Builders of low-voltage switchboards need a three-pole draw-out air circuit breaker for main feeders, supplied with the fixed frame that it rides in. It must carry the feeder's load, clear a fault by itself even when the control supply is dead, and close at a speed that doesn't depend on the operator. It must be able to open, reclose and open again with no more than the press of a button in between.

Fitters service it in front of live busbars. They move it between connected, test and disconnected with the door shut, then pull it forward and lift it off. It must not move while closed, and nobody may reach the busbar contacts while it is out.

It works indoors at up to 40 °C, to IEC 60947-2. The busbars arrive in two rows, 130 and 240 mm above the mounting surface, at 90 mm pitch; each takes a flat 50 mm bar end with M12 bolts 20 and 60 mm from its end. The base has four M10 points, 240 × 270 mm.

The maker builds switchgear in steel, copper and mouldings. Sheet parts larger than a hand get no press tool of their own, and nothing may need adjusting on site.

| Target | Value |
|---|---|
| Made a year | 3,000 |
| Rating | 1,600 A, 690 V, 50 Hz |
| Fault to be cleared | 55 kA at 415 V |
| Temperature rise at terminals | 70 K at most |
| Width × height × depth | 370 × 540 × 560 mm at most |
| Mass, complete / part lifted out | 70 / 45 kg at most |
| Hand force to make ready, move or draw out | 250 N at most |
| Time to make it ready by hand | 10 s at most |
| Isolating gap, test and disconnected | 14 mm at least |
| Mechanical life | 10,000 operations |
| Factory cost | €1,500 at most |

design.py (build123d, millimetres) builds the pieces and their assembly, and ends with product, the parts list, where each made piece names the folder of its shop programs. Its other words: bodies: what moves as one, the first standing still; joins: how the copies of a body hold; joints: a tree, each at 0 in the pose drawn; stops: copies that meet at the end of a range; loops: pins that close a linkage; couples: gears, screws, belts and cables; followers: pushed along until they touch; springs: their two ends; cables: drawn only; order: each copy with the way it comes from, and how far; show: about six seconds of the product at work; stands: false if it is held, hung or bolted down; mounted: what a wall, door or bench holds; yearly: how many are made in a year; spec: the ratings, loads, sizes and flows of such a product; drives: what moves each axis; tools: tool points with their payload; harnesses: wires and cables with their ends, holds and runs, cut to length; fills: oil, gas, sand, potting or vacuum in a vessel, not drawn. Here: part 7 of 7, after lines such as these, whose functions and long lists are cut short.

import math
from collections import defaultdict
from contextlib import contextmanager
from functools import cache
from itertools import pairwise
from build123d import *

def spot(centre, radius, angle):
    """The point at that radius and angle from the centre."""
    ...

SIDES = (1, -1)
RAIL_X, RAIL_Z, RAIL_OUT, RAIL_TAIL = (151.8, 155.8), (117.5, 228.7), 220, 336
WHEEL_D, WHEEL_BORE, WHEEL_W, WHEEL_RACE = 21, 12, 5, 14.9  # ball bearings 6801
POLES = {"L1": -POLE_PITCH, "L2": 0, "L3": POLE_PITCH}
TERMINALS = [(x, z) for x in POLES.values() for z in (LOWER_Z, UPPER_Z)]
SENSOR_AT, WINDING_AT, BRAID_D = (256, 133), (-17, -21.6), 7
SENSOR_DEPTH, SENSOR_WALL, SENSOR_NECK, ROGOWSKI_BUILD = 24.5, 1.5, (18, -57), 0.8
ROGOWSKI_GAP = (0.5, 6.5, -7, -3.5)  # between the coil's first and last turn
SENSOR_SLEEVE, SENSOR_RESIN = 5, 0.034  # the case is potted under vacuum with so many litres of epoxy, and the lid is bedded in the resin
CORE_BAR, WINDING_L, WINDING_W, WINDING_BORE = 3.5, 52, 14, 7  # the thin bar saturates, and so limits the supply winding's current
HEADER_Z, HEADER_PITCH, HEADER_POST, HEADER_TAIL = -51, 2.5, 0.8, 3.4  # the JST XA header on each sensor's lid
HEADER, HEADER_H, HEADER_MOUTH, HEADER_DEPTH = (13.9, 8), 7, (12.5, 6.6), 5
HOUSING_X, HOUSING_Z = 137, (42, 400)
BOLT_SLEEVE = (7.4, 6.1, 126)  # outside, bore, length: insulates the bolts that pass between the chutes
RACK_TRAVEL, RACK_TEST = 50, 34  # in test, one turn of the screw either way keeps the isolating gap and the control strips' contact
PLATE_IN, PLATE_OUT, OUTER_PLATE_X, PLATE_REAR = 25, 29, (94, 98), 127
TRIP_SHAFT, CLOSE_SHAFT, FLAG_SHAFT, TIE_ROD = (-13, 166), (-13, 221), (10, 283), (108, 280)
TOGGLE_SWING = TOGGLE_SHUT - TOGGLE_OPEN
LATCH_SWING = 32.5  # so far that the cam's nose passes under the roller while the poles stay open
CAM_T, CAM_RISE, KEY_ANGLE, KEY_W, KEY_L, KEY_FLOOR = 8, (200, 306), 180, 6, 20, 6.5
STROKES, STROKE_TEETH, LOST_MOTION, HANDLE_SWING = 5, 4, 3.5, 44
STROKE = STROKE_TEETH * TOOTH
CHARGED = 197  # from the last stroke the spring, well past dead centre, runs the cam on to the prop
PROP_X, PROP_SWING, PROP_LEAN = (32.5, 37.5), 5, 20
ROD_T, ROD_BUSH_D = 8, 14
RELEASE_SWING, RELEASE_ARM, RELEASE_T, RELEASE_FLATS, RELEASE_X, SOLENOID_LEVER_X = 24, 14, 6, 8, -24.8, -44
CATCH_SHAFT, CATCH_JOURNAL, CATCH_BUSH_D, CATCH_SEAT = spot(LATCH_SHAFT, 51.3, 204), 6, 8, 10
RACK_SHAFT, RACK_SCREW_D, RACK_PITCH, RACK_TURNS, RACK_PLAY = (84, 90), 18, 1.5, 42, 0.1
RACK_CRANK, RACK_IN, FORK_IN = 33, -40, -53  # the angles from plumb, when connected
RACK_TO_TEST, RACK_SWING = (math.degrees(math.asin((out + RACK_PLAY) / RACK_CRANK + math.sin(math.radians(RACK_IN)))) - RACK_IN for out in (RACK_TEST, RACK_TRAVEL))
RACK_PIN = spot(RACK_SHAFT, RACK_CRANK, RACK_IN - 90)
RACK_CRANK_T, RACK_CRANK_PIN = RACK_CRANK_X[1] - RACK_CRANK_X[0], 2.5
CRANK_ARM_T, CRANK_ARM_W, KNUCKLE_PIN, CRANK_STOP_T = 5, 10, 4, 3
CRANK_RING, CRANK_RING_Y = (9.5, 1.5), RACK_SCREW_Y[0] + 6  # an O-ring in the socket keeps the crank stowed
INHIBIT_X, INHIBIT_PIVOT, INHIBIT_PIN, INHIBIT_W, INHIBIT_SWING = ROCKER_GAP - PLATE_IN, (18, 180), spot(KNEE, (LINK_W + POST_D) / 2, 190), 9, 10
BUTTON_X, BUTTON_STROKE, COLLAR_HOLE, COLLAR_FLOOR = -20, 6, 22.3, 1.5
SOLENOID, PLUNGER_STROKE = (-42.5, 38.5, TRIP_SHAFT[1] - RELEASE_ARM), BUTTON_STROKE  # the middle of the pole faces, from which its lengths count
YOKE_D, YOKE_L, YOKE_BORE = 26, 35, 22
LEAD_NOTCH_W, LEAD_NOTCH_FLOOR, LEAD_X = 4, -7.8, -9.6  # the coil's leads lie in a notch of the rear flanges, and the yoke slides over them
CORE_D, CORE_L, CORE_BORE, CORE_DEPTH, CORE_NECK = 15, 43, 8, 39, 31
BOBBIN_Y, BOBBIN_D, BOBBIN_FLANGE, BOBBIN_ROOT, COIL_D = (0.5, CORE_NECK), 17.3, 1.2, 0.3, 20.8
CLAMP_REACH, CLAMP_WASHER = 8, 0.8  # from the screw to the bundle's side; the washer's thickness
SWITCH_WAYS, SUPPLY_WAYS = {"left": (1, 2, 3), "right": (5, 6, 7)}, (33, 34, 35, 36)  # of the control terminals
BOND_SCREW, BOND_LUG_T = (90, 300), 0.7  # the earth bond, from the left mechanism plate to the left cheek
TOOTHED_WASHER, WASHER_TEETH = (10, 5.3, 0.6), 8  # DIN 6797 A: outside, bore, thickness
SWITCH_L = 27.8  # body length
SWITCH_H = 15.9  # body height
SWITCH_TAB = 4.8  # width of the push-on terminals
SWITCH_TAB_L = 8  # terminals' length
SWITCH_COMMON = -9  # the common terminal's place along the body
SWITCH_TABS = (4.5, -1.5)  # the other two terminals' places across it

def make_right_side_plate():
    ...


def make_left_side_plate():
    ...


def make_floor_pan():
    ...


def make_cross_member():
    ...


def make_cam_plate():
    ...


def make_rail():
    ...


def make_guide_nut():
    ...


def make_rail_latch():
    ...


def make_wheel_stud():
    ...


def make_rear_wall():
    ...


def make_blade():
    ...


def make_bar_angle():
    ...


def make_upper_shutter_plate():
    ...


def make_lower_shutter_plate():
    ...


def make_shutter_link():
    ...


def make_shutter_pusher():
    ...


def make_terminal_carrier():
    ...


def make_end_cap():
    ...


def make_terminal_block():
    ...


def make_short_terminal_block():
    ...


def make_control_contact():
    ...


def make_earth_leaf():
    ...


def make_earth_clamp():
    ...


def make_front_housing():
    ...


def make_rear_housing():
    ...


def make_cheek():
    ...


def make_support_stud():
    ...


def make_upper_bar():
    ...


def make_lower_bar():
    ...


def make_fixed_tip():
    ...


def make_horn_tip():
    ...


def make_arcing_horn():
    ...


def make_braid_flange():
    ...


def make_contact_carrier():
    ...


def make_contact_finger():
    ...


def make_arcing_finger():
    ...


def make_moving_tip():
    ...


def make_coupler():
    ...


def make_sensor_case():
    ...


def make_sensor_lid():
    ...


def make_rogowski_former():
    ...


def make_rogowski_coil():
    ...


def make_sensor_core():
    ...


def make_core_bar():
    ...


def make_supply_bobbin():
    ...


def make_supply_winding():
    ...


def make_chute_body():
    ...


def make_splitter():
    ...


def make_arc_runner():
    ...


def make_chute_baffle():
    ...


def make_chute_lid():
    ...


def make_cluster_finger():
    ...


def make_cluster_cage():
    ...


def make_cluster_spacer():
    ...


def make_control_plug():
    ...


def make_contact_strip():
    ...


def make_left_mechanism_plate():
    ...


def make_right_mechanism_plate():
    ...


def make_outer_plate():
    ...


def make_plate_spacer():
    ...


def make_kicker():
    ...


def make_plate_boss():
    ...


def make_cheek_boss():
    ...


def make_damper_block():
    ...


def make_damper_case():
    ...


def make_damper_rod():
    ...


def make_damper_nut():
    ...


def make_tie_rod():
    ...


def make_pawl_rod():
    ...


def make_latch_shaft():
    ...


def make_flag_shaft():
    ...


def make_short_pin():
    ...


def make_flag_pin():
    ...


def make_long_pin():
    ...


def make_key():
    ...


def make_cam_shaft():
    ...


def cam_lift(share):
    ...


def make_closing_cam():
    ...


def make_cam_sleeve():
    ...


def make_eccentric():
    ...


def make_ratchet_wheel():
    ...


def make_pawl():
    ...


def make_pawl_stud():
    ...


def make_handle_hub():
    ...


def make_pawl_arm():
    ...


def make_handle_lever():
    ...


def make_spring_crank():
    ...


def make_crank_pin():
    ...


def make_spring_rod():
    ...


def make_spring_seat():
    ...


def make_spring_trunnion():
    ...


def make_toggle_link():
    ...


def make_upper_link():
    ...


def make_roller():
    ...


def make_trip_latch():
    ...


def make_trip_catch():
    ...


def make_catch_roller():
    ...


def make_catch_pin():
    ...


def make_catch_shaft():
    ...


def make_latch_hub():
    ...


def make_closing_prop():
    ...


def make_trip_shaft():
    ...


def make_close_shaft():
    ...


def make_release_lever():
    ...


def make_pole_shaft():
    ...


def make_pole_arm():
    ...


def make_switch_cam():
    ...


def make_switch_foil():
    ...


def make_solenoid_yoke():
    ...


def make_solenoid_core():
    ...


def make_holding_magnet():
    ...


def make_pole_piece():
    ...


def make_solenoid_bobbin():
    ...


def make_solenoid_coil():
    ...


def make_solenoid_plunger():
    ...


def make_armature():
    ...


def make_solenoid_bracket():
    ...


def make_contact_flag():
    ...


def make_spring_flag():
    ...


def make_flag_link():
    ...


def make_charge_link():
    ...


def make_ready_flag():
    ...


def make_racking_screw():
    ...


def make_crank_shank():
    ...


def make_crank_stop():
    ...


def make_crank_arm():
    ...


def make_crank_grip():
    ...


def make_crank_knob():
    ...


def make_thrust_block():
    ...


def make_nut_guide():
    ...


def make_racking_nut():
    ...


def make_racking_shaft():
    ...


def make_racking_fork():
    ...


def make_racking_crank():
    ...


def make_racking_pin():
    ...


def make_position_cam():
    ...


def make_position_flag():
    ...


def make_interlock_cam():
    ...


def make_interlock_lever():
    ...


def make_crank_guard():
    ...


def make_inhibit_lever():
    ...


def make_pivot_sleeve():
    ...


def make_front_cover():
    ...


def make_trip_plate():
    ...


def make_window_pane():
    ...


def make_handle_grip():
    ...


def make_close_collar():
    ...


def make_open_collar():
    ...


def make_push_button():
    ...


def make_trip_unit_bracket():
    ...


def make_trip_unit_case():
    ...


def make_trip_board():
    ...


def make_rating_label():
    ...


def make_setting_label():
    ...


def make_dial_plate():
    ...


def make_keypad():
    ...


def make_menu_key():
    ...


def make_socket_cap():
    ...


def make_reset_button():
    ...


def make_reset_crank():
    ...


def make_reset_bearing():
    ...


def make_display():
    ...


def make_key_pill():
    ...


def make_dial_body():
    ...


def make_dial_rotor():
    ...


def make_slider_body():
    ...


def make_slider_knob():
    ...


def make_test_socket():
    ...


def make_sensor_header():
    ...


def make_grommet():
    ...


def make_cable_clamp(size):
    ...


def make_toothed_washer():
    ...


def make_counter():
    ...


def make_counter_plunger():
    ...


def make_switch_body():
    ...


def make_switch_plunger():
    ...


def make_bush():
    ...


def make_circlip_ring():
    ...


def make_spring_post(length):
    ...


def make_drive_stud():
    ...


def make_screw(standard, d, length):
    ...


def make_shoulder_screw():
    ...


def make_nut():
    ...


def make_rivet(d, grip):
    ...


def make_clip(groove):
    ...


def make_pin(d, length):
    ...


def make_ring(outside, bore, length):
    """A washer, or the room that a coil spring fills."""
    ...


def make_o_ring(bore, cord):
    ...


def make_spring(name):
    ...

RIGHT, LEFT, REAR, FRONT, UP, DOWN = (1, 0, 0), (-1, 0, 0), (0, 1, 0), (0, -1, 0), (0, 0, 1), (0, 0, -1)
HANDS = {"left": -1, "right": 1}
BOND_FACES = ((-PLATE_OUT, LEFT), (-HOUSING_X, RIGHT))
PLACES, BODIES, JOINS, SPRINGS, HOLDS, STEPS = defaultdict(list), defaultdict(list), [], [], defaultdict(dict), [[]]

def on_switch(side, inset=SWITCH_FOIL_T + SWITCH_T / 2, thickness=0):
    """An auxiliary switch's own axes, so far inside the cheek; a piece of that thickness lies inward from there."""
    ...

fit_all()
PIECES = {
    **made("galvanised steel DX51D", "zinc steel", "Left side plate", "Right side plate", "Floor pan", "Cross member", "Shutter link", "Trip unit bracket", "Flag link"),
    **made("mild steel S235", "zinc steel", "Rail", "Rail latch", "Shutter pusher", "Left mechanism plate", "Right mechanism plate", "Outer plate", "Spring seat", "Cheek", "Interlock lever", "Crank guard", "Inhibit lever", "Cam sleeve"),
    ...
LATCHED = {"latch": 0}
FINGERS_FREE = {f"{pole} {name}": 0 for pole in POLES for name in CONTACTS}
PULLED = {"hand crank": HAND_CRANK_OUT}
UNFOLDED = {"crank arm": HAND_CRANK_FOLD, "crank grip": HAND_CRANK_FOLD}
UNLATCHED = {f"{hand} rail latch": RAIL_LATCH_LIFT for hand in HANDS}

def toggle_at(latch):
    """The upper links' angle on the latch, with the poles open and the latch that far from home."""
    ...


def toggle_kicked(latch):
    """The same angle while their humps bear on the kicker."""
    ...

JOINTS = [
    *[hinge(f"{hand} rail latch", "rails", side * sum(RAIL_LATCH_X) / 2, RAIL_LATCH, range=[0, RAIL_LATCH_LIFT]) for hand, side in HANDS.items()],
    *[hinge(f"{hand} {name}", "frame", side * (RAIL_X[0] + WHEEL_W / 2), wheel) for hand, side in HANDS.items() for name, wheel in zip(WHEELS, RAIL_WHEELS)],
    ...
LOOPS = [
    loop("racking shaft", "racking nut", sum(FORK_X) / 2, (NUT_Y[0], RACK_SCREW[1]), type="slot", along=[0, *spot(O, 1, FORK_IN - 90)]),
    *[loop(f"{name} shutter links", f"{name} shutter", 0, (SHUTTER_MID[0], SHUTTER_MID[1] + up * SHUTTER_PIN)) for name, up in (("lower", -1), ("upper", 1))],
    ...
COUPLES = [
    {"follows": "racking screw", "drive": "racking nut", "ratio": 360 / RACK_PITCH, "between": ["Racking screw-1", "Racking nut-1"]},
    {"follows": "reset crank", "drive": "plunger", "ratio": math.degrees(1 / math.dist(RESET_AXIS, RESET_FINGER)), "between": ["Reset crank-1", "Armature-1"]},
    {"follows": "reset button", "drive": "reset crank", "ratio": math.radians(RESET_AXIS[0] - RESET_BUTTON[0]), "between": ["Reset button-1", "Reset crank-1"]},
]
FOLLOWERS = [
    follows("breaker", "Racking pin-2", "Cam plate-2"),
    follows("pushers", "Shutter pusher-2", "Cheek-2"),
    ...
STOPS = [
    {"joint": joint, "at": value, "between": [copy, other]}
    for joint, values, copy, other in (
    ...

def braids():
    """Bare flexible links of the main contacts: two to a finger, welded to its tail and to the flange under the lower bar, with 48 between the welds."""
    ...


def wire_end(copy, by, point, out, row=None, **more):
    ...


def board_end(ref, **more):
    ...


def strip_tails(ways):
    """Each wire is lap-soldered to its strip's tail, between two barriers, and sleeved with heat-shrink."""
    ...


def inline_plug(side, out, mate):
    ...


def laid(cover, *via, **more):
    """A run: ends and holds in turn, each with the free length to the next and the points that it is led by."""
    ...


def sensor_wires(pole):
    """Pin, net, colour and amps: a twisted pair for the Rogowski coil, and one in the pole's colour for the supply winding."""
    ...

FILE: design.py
def sensor_lead_outs():
    """From both windings to the header's posts: soldered with the lid off, folded into the neck and potted."""
    y, z = SENSOR_AT
    posts = (y - SENSOR_DEPTH - SENSOR_WALL + HEADER_TAIL, z + HEADER_Z)
    for n, (pole, x) in enumerate(POLES.items(), 1):
        ends = [("coil.1", "coil posts.1"), ("coil.2", "coil posts.2"), ("winding.1", "winding posts.1"), ("winding.2", "winding posts.2")]
        yield {
            "name": f"{pole} lead-outs",
            "after": f"@{pole} supply transformer",
            "ends": {
                "coil": wire_end(f"Rogowski coil-{n}", "lead", (x + sum(ROGOWSKI_GAP[:2]) / 2, y - 6, z - 22.5), DOWN, LEFT, pitch=1),
                "winding": wire_end(f"Supply winding-{n}", "lead", (x - HEADER_PITCH, y + WINDING_AT[0], z + WINDING_AT[1] - WINDING_W / 2), DOWN, LEFT, pitch=1),
                **{f"{name} posts": wire_end(f"Sensor header-{n}", "solder", (x + s * HEADER_PITCH, *posts), REAR, LEFT, pitch=HEADER_PITCH) for name, s in zip(("coil", "winding"), SIDES)},
            },
            "runs": [
                laid("twisted", "coil", 45, (x + 3, 250, 90), "coil posts"),
                laid("twisted", "winding", 36, (x - 3, 246, 90), "winding posts"),
            ],
            "wires": [[net, *pair, f"AWG30 PTFE {colour}", amps] for (_, net, colour, amps), pair in zip(sensor_wires(pole), ends)],
        }


def sensor_harness():
    """Clipped along the duct before the housing is closed, and drawn out through its window; the loops let the trip unit be plugged while it is held off."""
    mouth = (SENSOR_AT[0] - SENSOR_DEPTH - SENSOR_WALL - HEADER_H, SENSOR_AT[1] + HEADER_Z)
    loops = [
        laid("twisted", "unit", 131, (-108, -8, 138), (-84, -9, 159), (-58, -9, 136), (-64, -10, 116), "J1"),
        laid("twisted", "unit", 103, (-104, -9, 138), (-85, -9, 153), (-66, -9, 138), "J2"),
        laid("twisted", "unit", 82, (-99, -12, 134), (-86, -13, 148), (-73, -12, 143), "J3"),
    ]
    return {
        "name": "Sensor harness",
        "after": HOLDS["sensors"]["L1 clip"]["by"],
        "ends": {
            **{pole: wire_end(f"Sensor header-{n}", "JST XA 4", (x, *mouth), FRONT, LEFT, keyed="its branch reaches no other sensor") for n, (pole, x) in enumerate(POLES.items(), 1)},
            **{ref: board_end(ref, keyed="by its pole's colour and a marker sleeve") for ref in ("J1", "J2", "J3")},
        },
        "holds": HOLDS["sensors"],
        "runs": [
            *[laid("twisted", pole, length, f"{pole} clip") for pole, length in zip(POLES, (30, 35, 35))],
            laid("braid", "L3 clip", 92, "L2 clip", 86, "L1 clip", 132, (-119, 185, 62), (-109, 138, 62), "cheek", 129, (-104, 12, 81), (-102, -3, 86), "unit"),
            *loops,
        ],
        "wires": [[net, f"{pole}.{pin}", f"J{n}.{pin}", f"AWG24 PTFE {colour}", amps] for n, pole in enumerate(POLES, 1) for pin, net, colour, amps in sensor_wires(pole)],
    }


def release_lead():
    """The coil's own leads: tied to the core's tail, and led forward between the pole arms and the reset crank."""
    x, y, z = SOLENOID
    return {
        "name": "Release lead",
        "after": "@trip coil",
        "ends": {"coil": wire_end("Solenoid coil-1", "lead", (x + LEAD_X, y + BOBBIN_Y[1] - BOBBIN_FLANGE, z), REAR, UP, pitch=1.1), "J4": board_end("J4")},
        "holds": {"tie": {"tie": "Solenoid core-1", "at": [x + LEAD_X, y + (YOKE_L + CORE_L) / 2, z], "along": list(REAR), "after": "Solenoid yoke-1"}, **HOLDS["release"]},
        "runs": [
            laid(None, "coil", 9.5, "tie"),
            laid("sleeve", "tie", 143, (-60, 88, 154), (-68, 76, 158), (-69, 20, 176), (-71, -3, 178), "unit", 94, (-111, -9, 198), (-90, -9, 218), "J4"),
        ],
        "wires": [["+24V", "coil.1", "J4.1", "AWG24 PTFE red", 0.3], ["COIL", "coil.2", "J4.2", "AWG24 PTFE black", 0.3]],
    }


def supply_lead():
    """24 V and the trip alarm: down the front of the left cheek, apart from the 250 V wires."""
    tails, wires = strip_tails(SUPPLY_WAYS), [("AUX", "red", 0.1), ("GND", "blue", 0.1), ("ALARM_E", "orange", 0.05), ("ALARM_C", "pink", 0.05)]
    return {
        "name": "Supply lead",
        "after": HOLDS["supply"]["boss"]["by"],
        "ends": {**tails, "J5": board_end("J5", keyed="by its red wire and a marker sleeve; its loop reaches no sensor's socket")},
        "holds": HOLDS["supply"],
        "runs": [
            *[laid(None, tail, length, "boss") for tail, length in zip(tails, (46, 44, 43, 43))],
            laid("sleeve", "boss", 59, "upper", 87, "lower", 138, (-126, 55, 240), (-103, 10, 232), (-102, -3, 237), "unit", 94, (-86, -9, 284), (-70, -10, 260), "J5"),
        ],
        "wires": [[net, f"{tail}.1", f"J5.{pin}", f"AWG24 PTFE {colour}", amps] for pin, (tail, (net, colour, amps)) in enumerate(zip(tails, wires), 1)],
    }


def switch_wires(n, starts):
    """Common, break and make contact, to the pins of the inline plug."""
    return [[f"S{n}_{net}", f"{start}.1", f"plug.{pin}", f"AWG18 PTFE {colour}", 6] for pin, (start, net, colour) in enumerate(zip(starts, ("COM", "NC", "NO"), ("black", "brown", "grey")), 1)]


def switch_leads():
    """Alike on both sides, with fully insulated receptacles: pushed on and clipped while the cheek lies on the bench. They rise behind the tie rod."""
    for n, (hand, side) in enumerate(HANDS.items(), 1):
        switch, holds, inward, body = on_switch(side), HOLDS[f"{hand} switch"], Vector(-side, 0, 0), f"Switch body-{n}"
        common = switch.from_local_coords((SWITCH_COMMON, -SWITCH_H / 2 - SWITCH_TAB_L))
        tabs = [switch.from_local_coords(((SWITCH_L + SWITCH_TAB_L) / 2, across)) + inward * SWITCH_TAB / 2 for across in SWITCH_TABS]
        yield {
            "name": f"{hand.title()} switch lead",
            "after": holds["upper"]["by"],
            "ends": {
                "common": wire_end(body, "spade 4.8", common, -switch.y_dir, RIGHT),
                **{name: wire_end(body, "flag 4.8", tab, inward, switch.x_dir) for name, tab in zip(("break", "make"), tabs)},
                "plug": inline_plug(side, side, f"{hand.title()} pigtail"),
            },
            "holds": {"fork": {"at": [*holds["lower"]["at"][:2], TIE_ROD[1]], "along": list(UP)}, **holds},
            "runs": [
                laid(None, "common", 39, (side * 131, 112, 264), "fork"),
                laid(None, "break", 77, (side * 115, 121, 228), "fork"),
                laid(None, "make", 69, (side * 118, 122, 232), "fork"),
                laid("sleeve", "fork", 16, "lower", 67, "upper", 56, "plug"),
            ],
            "wires": switch_wires(n, ("common", "break", "make")),
        }


def switch_pigtails():
    """Soldered and clipped to the control plug on the bench."""
    for n, (hand, side) in enumerate(HANDS.items(), 1):
        holds, tails = HOLDS[f"{hand} pigtail"], strip_tails(SWITCH_WAYS[hand])
        last = list(holds)[-1]
        yield {
            "name": f"{hand.title()} pigtail",
            "after": holds[last]["by"],
            "ends": {**tails, "plug": inline_plug(side, -side, f"{hand.title()} switch lead")},
            "holds": holds,
            "runs": [laid("sleeve", "plug", 34, "outer", *[30, "inner"] * (last == "inner")), *[laid(None, last, length, tail) for tail, length in zip(tails, (44, 41, 38)[::side])]],
            "wires": switch_wires(n, tails),
        }


def earth_bond():
    """The mechanism stands on the insulating housing and its shafts run in plastic-lined bushes, so it has a protective conductor of its own."""
    lugs = [wire_end(f"Toothed washer M5-{n}", "ring M5", (x + way[0] * TOOTHED_WASHER[2], *BOND_SCREW), UP, way) for n, (x, way) in enumerate(BOND_FACES, 1)]
    return {
        "name": "Earth bond",
        "after": lugs[-1]["on"],
        "ends": dict(zip(("mechanism", "cheek"), lugs)),
        "runs": [laid(None, "mechanism", 140, (-(PLATE_OUT + HOUSING_X) / 2, BOND_SCREW[0], 345), "cheek")],
        "wires": [["PE", "mechanism.1", "cheek.1", "6 mm2 green-yellow"]],
    }


def move(seconds, values, steady=False):
    return {"move": {**LATCHED, **values}, "seconds": seconds, "steady": steady}


def shares(steps):
    return [(k + 1) / steps for k in range(steps)]


def show():
    for stroke in range(1, STROKES + 1):
        yield move(0.04, {"handle": LOST_MOTION}, True)
        yield move(0.2, {"handle": LOST_MOTION + STROKE, "cam": stroke * STROKE}, True)
        yield move(0.16, {"handle": 0})
    yield move(0.04, {"cam": CHARGED})
    yield move(0.2, {"close button": BUTTON_STROKE})
    yield move(0.04, {"prop": -PROP_SWING})
    yield move(0.04, {"cam": CAM_RISE[0]}, True)
    for share in shares(6):
        yield move(0.04, {"cam": CAM_RISE[0] + share * (CAM_RISE[1] - CAM_RISE[0]), "upper links": TOGGLE_SWING * min(cam_lift(share) + 0.05, 1)}, True)
    yield move(0.12, {"cam": 360, "upper links": TOGGLE_SWING}, True)
    yield move(0.04, {"prop": 0})
    yield move(0.22, {"close button": 0})
    yield move(0.08, {"inhibit lever": INHIBIT_SWING})  # its spring swings it in, once the close shaft is back
    yield move(0.2, {"plunger": PLUNGER_STROKE, "trip shaft": -RELEASE_SWING})
    for latch in (-3, -6):  # the latch throws the catch off, and the kicker drives the knee back across centre
        yield move(0.06, {"latch": latch, "upper links": toggle_kicked(latch)}, True)
    for share in (0.75, 0.5, 0.25, 0):  # the poles fly open; the latch's spring folds the toggle and sets the catch again
        yield move(0.08, {**FINGERS_FREE, "latch": -LATCH_SWING * share, "upper links": toggle_at(-LATCH_SWING * share), "inhibit lever": INHIBIT_SWING * max(2 * share - 1, 0)}, True)
    yield move(0.16, {"open button": BUTTON_STROKE})
    yield move(0.16, {"plunger": 0, "open button": 0})
    yield move(0.4, PULLED)
    yield move(0.3, UNFOLDED)
    for share in shares(12):
        out = min(spot(RACK_SHAFT, RACK_CRANK, RACK_IN - 90 + RACK_SWING * share)[0] - RACK_PIN[0], RACK_TRAVEL)
        yield move(0.08, {"racking shaft": RACK_SWING * share, "breaker": out, "pushers": out - RACK_PLAY}, True)
    yield move(0.2, dict.fromkeys(UNFOLDED, 0))
    yield move(0.3, dict.fromkeys(PULLED, 0))
    yield move(0.15, {**UNLATCHED, "trip shaft": 0})
    yield move(1, {"rails": RAIL_OUT, "pushers": RACK_TRAVEL})

product = {
    "name": "Draw-out air circuit breaker, 3 poles, 1600 A",
    "yearly": 3000,
    "pieces": PIECES,
    "bodies": dict(BODIES),
    "joins": JOINS,
    "joints": JOINTS,
    "stops": STOPS,
    "loops": LOOPS,
    "couples": COUPLES,
    "followers": FOLLOWERS,
    "springs": SPRINGS,
    "drives": [{"joint": "plunger", "by": ["Solenoid coil-1", "Holding magnet-1"], "rated": 52, "peak": 90, "speed": 1000}],
    # Mains, 690 V 1600 A a pole: upper blade, cluster, bar, tips, fingers, braids, flange, lower bar, cluster, blade.
    "cables": list(braids()),
    # Trip unit, 24 V 15 mA from a fifth of the rated current in two or three poles, or from two fifths in one: from the sensors' supply windings; a second pair from each sensor brings its Rogowski signal.
    # Flux-shift release, 24 V 0.3 A for 17 ms: from the board's capacitor, by two wires.
    # Auxiliary supply, 24 V 0.1 A, fused at 2 A in the switchboard and 0.5 A on the board, and trip alarm: from the short terminal block through the control plug, by two wires each.
    # Auxiliary switches, 250 V 6 A, fused at 6 A in the switchboard: a wire from each terminal to the control plug and the first long terminal block.
    # Earth: the mechanism is bonded to the left cheek; each cheek wipes an earth leaf; the frame takes an M12 bolt in each side plate.
    "harnesses": [*sensor_lead_outs(), sensor_harness(), release_lead(), supply_lead(), *switch_leads(), *switch_pigtails(), earth_bond()],
    "fills": [{"in": f"Sensor case-{k + 1}", "of": "potting", "litres": SENSOR_RESIN} for k in range(len(POLES))],
    "order": STEPS[0],
    "show": list(show()),
    "stands": False,
    "mounted": ["Floor pan-1"],
    "spec": {
        "grams": 61000,
        "mates": [[f"Blade-{k + 1}", "bar end 50"] for k in range(len(TERMINALS))],
        "swap": {"pull": list(FRONT), "grip": "Rail-2", "release": "racking shaft", "live": False, "tools": False},
        "volts": 690,
        "amps": 1600,
        "hz": 50,
        "ka": 55,
        "bil_kv": 12,
        "watts_lost": 350,
        "ip": "IP20",
        "loads": [{"joint": "handle", "newtons": 250}, {"joint": "racking screw", "newton_metres": 9}],
    },
}

if __name__ == "__main__":
    assembly = Compound(children=[
        *[place * make_rear_wall() for place in PLACES["Rear wall"]],  # Rear wall
        *[place * make_blade() for place in PLACES["Blade"]],  # Blade
        *[place * make_bar_angle() for place in PLACES["Bar angle"]],  # Bar angle
        *[place * make_ring(12, 6.4, 1.6) for place in PLACES["Washer M6"]],  # Washer M6
        *[place * make_lower_shutter_plate() for place in PLACES["Lower shutter plate"]],  # Lower shutter plate
        *[place * make_upper_shutter_plate() for place in PLACES["Upper shutter plate"]],  # Upper shutter plate
        *[place * make_ring(9, 3.2, 0.8) for place in PLACES["Large washer M3"]],  # Large washer M3
        *[place * make_screw("TAPPING", 2.9, 13) for place in PLACES["Tapping screw 2.9x13"]],  # Tapping screw 2.9x13
        *[place * make_spring("Shutter spring") for place in PLACES["Shutter spring"]],  # Shutter spring
        *[place * make_shutter_pusher() for place in PLACES["Shutter pusher"]],  # Shutter pusher
        *[place * make_shutter_link() for place in PLACES["Shutter link"]],  # Shutter link
        *[place * make_drive_stud() for place in PLACES["Drive stud 4x10"]],  # Drive stud 4x10
        *[place * make_left_side_plate() for place in PLACES["Left side plate"]],  # Left side plate
        *[place * make_pin(6, 16) for place in PLACES["Clinch stud M6x16"]],  # Clinch stud M6x16
        *[place * make_cam_plate() for place in PLACES["Cam plate"]],  # Cam plate
        *[place * make_rivet(5, 12.5) for place in PLACES["Rivet 5x12.5"]],  # Rivet 5x12.5
        *[place * make_screw("TAPPING", 4.8, 16) for place in PLACES["Tapping screw 4.8x16"]],  # Tapping screw 4.8x16
        *[place * make_right_side_plate() for place in PLACES["Right side plate"]],  # Right side plate
        *[place * make_earth_leaf() for place in PLACES["Earth leaf"]],  # Earth leaf
        *[place * make_earth_clamp() for place in PLACES["Earth clamp"]],  # Earth clamp
        *[place * make_rivet(4, 6.3) for place in PLACES["Rivet 4x6.3"]],  # Rivet 4x6.3
        *[place * make_wheel_stud() for place in PLACES["Wheel stud"]],  # Wheel stud
        *[place * make_ring(WHEEL_RACE, WHEEL_BORE, WHEEL_W) for place in PLACES["Wheel inner ring"]],  # Wheel inner ring
        *[place * make_ring(WHEEL_D, WHEEL_RACE, WHEEL_W) for place in PLACES["Wheel outer ring"]],  # Wheel outer ring
        *[place * make_floor_pan() for place in PLACES["Floor pan"]],  # Floor pan
        *[place * make_nut() for place in PLACES["Nut M6"]],  # Nut M6
        *[place * make_terminal_carrier() for place in PLACES["Terminal carrier"]],  # Terminal carrier
        *[place * make_control_contact() for place in PLACES["Control contact"]],  # Control contact
        *[place * make_terminal_block() for place in PLACES["Terminal block"]],  # Terminal block
        *[place * make_short_terminal_block() for place in PLACES["Short terminal block"]],  # Short terminal block
        *[place * make_end_cap() for place in PLACES["End cap"]],  # End cap
        *[place * make_screw("TAPPING", 2.9, 9.5) for place in PLACES["Tapping screw 2.9x9.5"]],  # Tapping screw 2.9x9.5
        *[place * make_cross_member() for place in PLACES["Cross member"]],  # Cross member
        *[place * make_screw("ISO7380", 5, 8) for place in PLACES["Screw M5x8"]],  # Screw M5x8
        *[place * make_rear_housing() for place in PLACES["Rear housing"]],  # Rear housing
        *[place * make_sensor_case() for place in PLACES["Sensor case"]],  # Sensor case
        *[place * make_rogowski_former() for place in PLACES["Rogowski former"]],  # Rogowski former
        *[place * make_rogowski_coil() for place in PLACES["Rogowski coil"]],  # Rogowski coil
        *[place * make_sensor_core() for place in PLACES["Sensor core"]],  # Sensor core
        *[place * make_core_bar() for place in PLACES["Core bar"]],  # Core bar
        *[place * make_supply_bobbin() for place in PLACES["Supply bobbin"]],  # Supply bobbin
        *[place * make_supply_winding() for place in PLACES["Supply winding"]],  # Supply winding
        *[place * make_sensor_lid() for place in PLACES["Sensor lid"]],  # Sensor lid
        *[place * make_sensor_header() for place in PLACES["Sensor header"]],  # Sensor header
        *[place * make_lower_bar() for place in PLACES["Lower bar"]],  # Lower bar
        *[place * make_braid_flange() for place in PLACES["Braid flange"]],  # Braid flange
        *[place * make_ring(14, 6.4, 1.5) for place in PLACES["Conical washer M6"]],  # Conical washer M6
        *[place * make_screw("ISO4762", 6, 30) for place in PLACES["Cap screw M6x30"]],  # Cap screw M6x30
        *[place * make_screw("ISO4762", 6, 40) for place in PLACES["Cap screw M6x40"]],  # Cap screw M6x40
        *[place * make_upper_bar() for place in PLACES["Upper bar"]],  # Upper bar
        *[place * make_fixed_tip() for place in PLACES["Fixed tip"]],  # Fixed tip
        *[place * make_arcing_horn() for place in PLACES["Arcing horn"]],  # Arcing horn
        *[place * make_horn_tip() for place in PLACES["Horn tip"]],  # Horn tip
        *[place * make_contact_carrier() for place in PLACES["Contact carrier"]],  # Contact carrier
        *[place * make_spring("Contact spring") for place in PLACES["Contact spring"]],  # Contact spring
        *[place * make_contact_finger() for place in PLACES["Contact finger"]],  # Contact finger
        *[place * make_arcing_finger() for place in PLACES["Arcing finger"]],  # Arcing finger
        *[place * make_moving_tip() for place in PLACES["Moving tip"]],  # Moving tip
        *[place * make_moving_tip() for place in PLACES["Arcing tip"]],  # Arcing tip
        *[place * make_pin(8, 75) for place in PLACES["Dowel 8x75"]],  # Dowel 8x75
        *[place * make_coupler() for place in PLACES["Coupler"]],  # Coupler
        *[place * make_long_pin() for place in PLACES["Long pin"]],  # Long pin
        *[place * make_clip(6) for place in PLACES["Clip 6"]],  # Clip 6
        *[place * make_clip(7) for place in PLACES["Clip 7"]],  # Clip 7
        *[place * make_front_housing() for place in PLACES["Front housing"]],  # Front housing
        *[place * make_ring(*BOLT_SLEEVE) for place in PLACES["Bolt sleeve"]],  # Bolt sleeve
        *[place * make_left_mechanism_plate() for place in PLACES["Left mechanism plate"]],  # Left mechanism plate
        *[place * make_bush() for place in PLACES["Bush"]],  # Bush
        *[place * make_spring_post(10) for place in PLACES["Spring post 4x10"]],  # Spring post 4x10
        *[place * make_plate_spacer() for place in PLACES["Plate spacer"]],  # Plate spacer
        *[place * make_kicker() for place in PLACES["Kicker"]],  # Kicker
        *[place * make_plate_boss() for place in PLACES["Plate boss"]],  # Plate boss
        *[place * make_damper_block() for place in PLACES["Damper block"]],  # Damper block
        *[place * make_damper_case() for place in PLACES["Damper case"]],  # Damper case
        *[place * make_damper_rod() for place in PLACES["Damper rod"]],  # Damper rod
        *[place * make_damper_nut() for place in PLACES["Damper nut"]],  # Damper nut
        *[place * make_screw("ISO7380", 6, 12) for place in PLACES["Screw M6x12"]],  # Screw M6x12
        *[place * make_screw("ISO7380", 5, 12) for place in PLACES["Screw M5x12"]],  # Screw M5x12
        *[place * make_solenoid_yoke() for place in PLACES["Solenoid yoke"]],  # Solenoid yoke
        *[place * make_holding_magnet() for place in PLACES["Holding magnet"]],  # Holding magnet
        *[place * make_solenoid_core() for place in PLACES["Solenoid core"]],  # Solenoid core
        *[place * make_solenoid_bobbin() for place in PLACES["Solenoid bobbin"]],  # Solenoid bobbin
        *[place * make_solenoid_coil() for place in PLACES["Solenoid coil"]],  # Solenoid coil
        *[place * make_spring("Plunger spring") for place in PLACES["Plunger spring"]],  # Plunger spring
        *[place * make_solenoid_plunger() for place in PLACES["Solenoid plunger"]],  # Solenoid plunger
        *[place * make_armature() for place in PLACES["Armature"]],  # Armature
        *[place * make_solenoid_bracket() for place in PLACES["Solenoid bracket"]],  # Solenoid bracket
        *[place * make_screw("ISO7380", 5, 6) for place in PLACES["Screw M5x6"]],  # Screw M5x6
        *[place * make_screw("ISO7045", 3, 6) for place in PLACES["Pan screw M3x6"]],  # Pan screw M3x6
        *[place * make_trip_shaft() for place in PLACES["Trip shaft"]],  # Trip shaft
        *[place * make_release_lever() for place in PLACES["Release lever"]],  # Release lever
        *[place * make_spring_post(16) for place in PLACES["Spring post 4x16"]],  # Spring post 4x16
        *[place * make_spring("Return spring") for place in PLACES["Return spring"]],  # Return spring
        *[place * make_close_shaft() for place in PLACES["Close shaft"]],  # Close shaft
        *[place * make_latch_shaft() for place in PLACES["Latch shaft"]],  # Latch shaft
        *[place * make_latch_hub() for place in PLACES["Latch hub"]],  # Latch hub
        *[place * make_trip_latch() for place in PLACES["Trip latch"]],  # Trip latch
        *[place * make_toggle_link() for place in PLACES["Toggle link"]],  # Toggle link
        *[place * make_upper_link() for place in PLACES["Upper link"]],  # Upper link
        *[place * make_trip_catch() for place in PLACES["Trip catch"]],  # Trip catch
        *[place * make_catch_roller() for place in PLACES["Catch roller"]],  # Catch roller
        *[place * make_catch_pin() for place in PLACES["Catch pin"]],  # Catch pin
        *[place * make_clip(4) for place in PLACES["Clip 4"]],  # Clip 4
        *[place * make_ring(CATCH_BUSH_D, CATCH_JOURNAL, PLATE_OUT - PLATE_IN) for place in PLACES["Catch bush"]],  # Catch bush
        *[place * make_catch_shaft() for place in PLACES["Catch shaft"]],  # Catch shaft
        *[place * make_spring("Catch spring") for place in PLACES["Catch spring"]],  # Catch spring
        *[place * make_spring("Latch spring") for place in PLACES["Latch spring"]],  # Latch spring
        *[place * make_roller() for place in PLACES["Roller"]],  # Roller
        *[place * make_cam_shaft() for place in PLACES["Cam shaft"]],  # Cam shaft
        *[place * make_key() for place in PLACES["Key"]],  # Key
        *[place * make_closing_cam() for place in PLACES["Closing cam"]],  # Closing cam
        *[place * make_cam_sleeve() for place in PLACES["Cam sleeve"]],  # Cam sleeve
        *[place * make_eccentric() for place in PLACES["Eccentric"]],  # Eccentric
        *[place * make_circlip_ring() for place in PLACES["Circlip ring"]],  # Circlip ring
        *[place * make_flag_shaft() for place in PLACES["Flag shaft"]],  # Flag shaft
        *[place * make_contact_flag() for place in PLACES["Contact flag"]],  # Contact flag
        *[place * make_spring_flag() for place in PLACES["Spring flag"]],  # Spring flag
        *[place * make_charge_link() for place in PLACES["Charge link"]],  # Charge link
        *[place * make_ready_flag() for place in PLACES["Ready flag"]],  # Ready flag
        *[place * make_right_mechanism_plate() for place in PLACES["Right mechanism plate"]],  # Right mechanism plate
        *[place * make_pawl_rod() for place in PLACES["Pawl rod"]],  # Pawl rod
        *[place * make_position_flag() for place in PLACES["Position flag"]],  # Position flag
        *[place * make_short_pin() for place in PLACES["Short pin"]],  # Short pin
        *[place * make_clip(8) for place in PLACES["Clip 8"]],  # Clip 8
        *[place * make_counter() for place in PLACES["Counter"]],  # Counter
        *[place * make_racking_shaft() for place in PLACES["Racking shaft"]],  # Racking shaft
        *[place * make_position_cam() for place in PLACES["Position cam"]],  # Position cam
        *[place * make_racking_fork() for place in PLACES["Racking fork"]],  # Racking fork
        *[place * make_interlock_cam() for place in PLACES["Interlock cam"]],  # Interlock cam
        *[place * make_interlock_lever() for place in PLACES["Interlock lever"]],  # Interlock lever
        *[place * make_inhibit_lever() for place in PLACES["Inhibit lever"]],  # Inhibit lever
        *[place * make_crank_guard() for place in PLACES["Crank guard"]],  # Crank guard
        *[place * make_spring("Guard spring") for place in PLACES["Guard spring"]],  # Guard spring
        *[place * make_pivot_sleeve() for place in PLACES["Pivot sleeve"]],  # Pivot sleeve
        *[place * make_ring(10, 5.3, 1) for place in PLACES["Washer M5"]],  # Washer M5
        *[place * make_pin(4, 12) for place in PLACES["Grooved pin 4x12"]],  # Grooved pin 4x12
        *[place * make_closing_prop() for place in PLACES["Closing prop"]],  # Closing prop
        *[place * make_pawl() for place in PLACES["Pawl"]],  # Pawl
        *[place * make_ratchet_wheel() for place in PLACES["Ratchet wheel"]],  # Ratchet wheel
        *[place * make_pin(8, 24) for place in PLACES["Stop pin"]],  # Stop pin
        *[place * make_pin(8, 24) for place in PLACES["Dowel 8x24"]],  # Dowel 8x24
        *[place * make_handle_hub() for place in PLACES["Handle hub"]],  # Handle hub
        *[place * make_pawl_arm() for place in PLACES["Pawl arm"]],  # Pawl arm
        *[place * make_handle_lever() for place in PLACES["Handle lever"]],  # Handle lever
        *[place * make_pawl_stud() for place in PLACES["Pawl stud"]],  # Pawl stud
        *[place * make_handle_grip() for place in PLACES["Handle grip"]],  # Handle grip
        *[place * make_pin(4, 22) for place in PLACES["Spring pin 4x22"]],  # Spring pin 4x22
        *[place * make_pin(4, 24) for place in PLACES["Spring pin 4x24"]],  # Spring pin 4x24
        *[place * make_outer_plate() for place in PLACES["Outer plate"]],  # Outer plate
        *[place * make_racking_nut() for place in PLACES["Racking nut"]],  # Racking nut
        *[place * make_thrust_block() for place in PLACES["Thrust block"]],  # Thrust block
        *[place * make_nut_guide() for place in PLACES["Nut guide"]],  # Nut guide
        *[place * make_racking_screw() for place in PLACES["Racking screw"]],  # Racking screw
        *[place * make_spring("Handle spring") for place in PLACES["Handle spring"]],  # Handle spring
        *[place * make_pole_shaft() for place in PLACES["Pole shaft"]],  # Pole shaft
        *[place * make_pole_arm() for place in PLACES["Pole arm"]],  # Pole arm
        *[place * make_switch_cam() for place in PLACES["Switch cam"]],  # Switch cam
        *[place * make_flag_link() for place in PLACES["Flag link"]],  # Flag link
        *[place * make_tie_rod() for place in PLACES["Tie rod"]],  # Tie rod
        *[place * make_spring("Opening spring") for place in PLACES["Opening spring"]],  # Opening spring
        *[place * make_flag_pin() for place in PLACES["Flag pin"]],  # Flag pin
        *[place * make_spring_crank() for place in PLACES["Spring crank"]],  # Spring crank
        *[place * make_pin(4, 32) for place in PLACES["Spring pin 4x32"]],  # Spring pin 4x32
        *[place * make_spring_rod() for place in PLACES["Spring rod"]],  # Spring rod
        *[place * make_ring(ROD_BUSH_D, 12, ROD_T) for place in PLACES["Rod bush"]],  # Rod bush
        *[place * make_spring_seat() for place in PLACES["Spring seat"]],  # Spring seat
        *[place * make_spring("Closing spring") for place in PLACES["Closing spring"]],  # Closing spring
        *[place * make_spring_trunnion() for place in PLACES["Spring trunnion"]],  # Spring trunnion
        *[place * make_crank_pin() for place in PLACES["Crank pin"]],  # Crank pin
        *[place * make_screw("ISO4762", 6, 140) for place in PLACES["Cap screw M6x140"]],  # Cap screw M6x140
        *[place * make_screw("TAPPING", 6.3, 19) for place in PLACES["Tapping screw 6.3x19"]],  # Tapping screw 6.3x19
        *[place * make_chute_body() for place in PLACES["Chute body"]],  # Chute body
        *[place * make_arc_runner() for place in PLACES["Arc runner"]],  # Arc runner
        *[place * make_splitter() for place in PLACES["Splitter"]],  # Splitter
        *[place * make_chute_baffle() for place in PLACES["Chute baffle"]],  # Chute baffle
        *[place * make_chute_lid() for place in PLACES["Chute lid"]],  # Chute lid
        *[place * make_cluster_spacer() for place in PLACES["Cluster spacer"]],  # Cluster spacer
        *[place * make_cluster_finger() for place in PLACES["Cluster finger"]],  # Cluster finger
        *[place * make_spring("Cluster spring") for place in PLACES["Cluster spring"]],  # Cluster spring
        *[place * make_cluster_cage() for place in PLACES["Cluster cage"]],  # Cluster cage
        *[place * make_screw("ISO7380", 4, 8) for place in PLACES["Screw M4x8"]],  # Screw M4x8
        *[place * make_screw("ISO7380", 5, 25) for place in PLACES["Screw M5x25"]],  # Screw M5x25
        *[place * make_cheek() for place in PLACES["Cheek"]],  # Cheek
        *[place * make_cheek_boss() for place in PLACES["Cheek boss"]],  # Cheek boss
        *[place * make_support_stud() for place in PLACES["Support stud"]],  # Support stud
        *[place * make_pin(8, 12) for place in PLACES["Dowel 8x12"]],  # Dowel 8x12
        *[place * make_switch_body() for place in PLACES["Switch body"]],  # Switch body
        *[place * make_switch_plunger() for place in PLACES["Switch plunger"]],  # Switch plunger
        *[place * make_screw("ISO7045", 3, 16) for place in PLACES["Pan screw M3x16"]],  # Pan screw M3x16
        *[place * make_racking_crank() for place in PLACES["Racking crank"]],  # Racking crank
        *[place * make_pin(RACK_CRANK_PIN, 28) for place in PLACES["Spring pin 2.5x28"]],  # Spring pin 2.5x28
        *[place * make_ring(18, 6.4, 1.6) for place in PLACES["Large washer M6"]],  # Large washer M6
        *[place * make_control_plug() for place in PLACES["Control plug"]],  # Control plug
        *[place * make_contact_strip() for place in PLACES["Contact strip"]],  # Contact strip
        *[place * make_trip_unit_bracket() for place in PLACES["Trip unit bracket"]],  # Trip unit bracket
        *[place * make_cable_clamp(3) for place in PLACES["Cable clamp 3"]],  # Cable clamp 3
        *[place * make_cable_clamp(4) for place in PLACES["Cable clamp 4"]],  # Cable clamp 4
        *[place * make_cable_clamp(5) for place in PLACES["Cable clamp 5"]],  # Cable clamp 5
        *[place * make_ring(9, 4.3, CLAMP_WASHER) for place in PLACES["Washer M4"]],  # Washer M4
        *[place * make_toothed_washer() for place in PLACES["Toothed washer M5"]],  # Toothed washer M5
        *[place * make_switch_foil() for place in PLACES["Switch foil"]],  # Switch foil
        *[place * make_grommet() for place in PLACES["Grommet"]],  # Grommet
        *[place * make_screw("ISO7380", 4, 6) for place in PLACES["Screw M4x6"]],  # Screw M4x6
        *[place * make_trip_unit_case() for place in PLACES["Trip unit case"]],  # Trip unit case
        *[place * make_reset_button() for place in PLACES["Reset button"]],  # Reset button
        *[place * make_reset_crank() for place in PLACES["Reset crank"]],  # Reset crank
        *[place * make_reset_bearing() for place in PLACES["Reset bearing"]],  # Reset bearing
        *[place * make_trip_board() for place in PLACES["Trip board"]],  # Trip board
        *[place * make_display() for place in PLACES["Display"]],  # Display
        *[place * make_test_socket() for place in PLACES["Test socket"]],  # Test socket
        *[place * make_dial_body() for place in PLACES["Dial body"]],  # Dial body
        *[place * make_dial_rotor() for place in PLACES["Dial rotor"]],  # Dial rotor
        *[place * make_keypad() for place in PLACES["Keypad"]],  # Keypad
        *[place * make_key_pill() for place in PLACES["Key pill"]],  # Key pill
        *[place * make_socket_cap() for place in PLACES["Socket cap"]],  # Socket cap
        *[place * make_screw("TAPPING", 2.9, 6.5) for place in PLACES["Tapping screw 2.9x6.5"]],  # Tapping screw 2.9x6.5
        *[place * make_front_cover() for place in PLACES["Front cover"]],  # Front cover
        *[place * make_window_pane() for place in PLACES["Window pane"]],  # Window pane
        *[place * make_close_collar() for place in PLACES["Close collar"]],  # Close collar
        *[place * make_spring("Button spring") for place in PLACES["Button spring"]],  # Button spring
        *[place * make_push_button() for place in PLACES["Push button"]],  # Push button
        *[place * make_open_collar() for place in PLACES["Open collar"]],  # Open collar
        *[place * make_trip_plate() for place in PLACES["Trip plate"]],  # Trip plate
        *[place * make_screw("TAPPING", 2.9, 9.5) for place in PLACES["Black screw 2.9x9.5"]],  # Black screw 2.9x9.5
        *[place * make_guide_nut() for place in PLACES["Guide nut"]],  # Guide nut
        *[place * make_rail() for place in PLACES["Rail"]],  # Rail
        *[place * make_pin(4, 8) for place in PLACES["Grooved pin 4x8"]],  # Grooved pin 4x8
        *[place * make_racking_pin() for place in PLACES["Racking pin"]],  # Racking pin
        *[place * make_rail_latch() for place in PLACES["Rail latch"]],  # Rail latch
        *[place * make_shoulder_screw() for place in PLACES["Shoulder screw"]],  # Shoulder screw
        *[place * make_pole_piece() for place in PLACES["Pole piece"]],  # Pole piece
        *[place * make_counter_plunger() for place in PLACES["Counter plunger"]],  # Counter plunger
        *[place * make_crank_shank() for place in PLACES["Crank shank"]],  # Crank shank
        *[place * make_crank_stop() for place in PLACES["Crank stop"]],  # Crank stop
        *[place * make_crank_arm() for place in PLACES["Crank arm"]],  # Crank arm
        *[place * make_crank_grip() for place in PLACES["Crank grip"]],  # Crank grip
        *[place * make_crank_knob() for place in PLACES["Crank knob"]],  # Crank knob
        *[place * make_rating_label() for place in PLACES["Rating label"]],  # Rating label
        *[place * make_setting_label() for place in PLACES["Setting label"]],  # Setting label
        *[place * make_dial_plate() for place in PLACES["Dial plate"]],  # Dial plate
        *[place * make_menu_key() for place in PLACES["Menu key"]],  # Menu key
        *[place * make_slider_body() for place in PLACES["Slider body"]],  # Slider body
        *[place * make_slider_knob() for place in PLACES["Slider knob"]],  # Slider knob
        *[place * make_o_ring(*CRANK_RING) for place in PLACES["Crank ring"]],  # Crank ring
        *[place * make_pin(KNUCKLE_PIN, 10) for place in PLACES["Dowel 4x10"]],  # Dowel 4x10
    ])
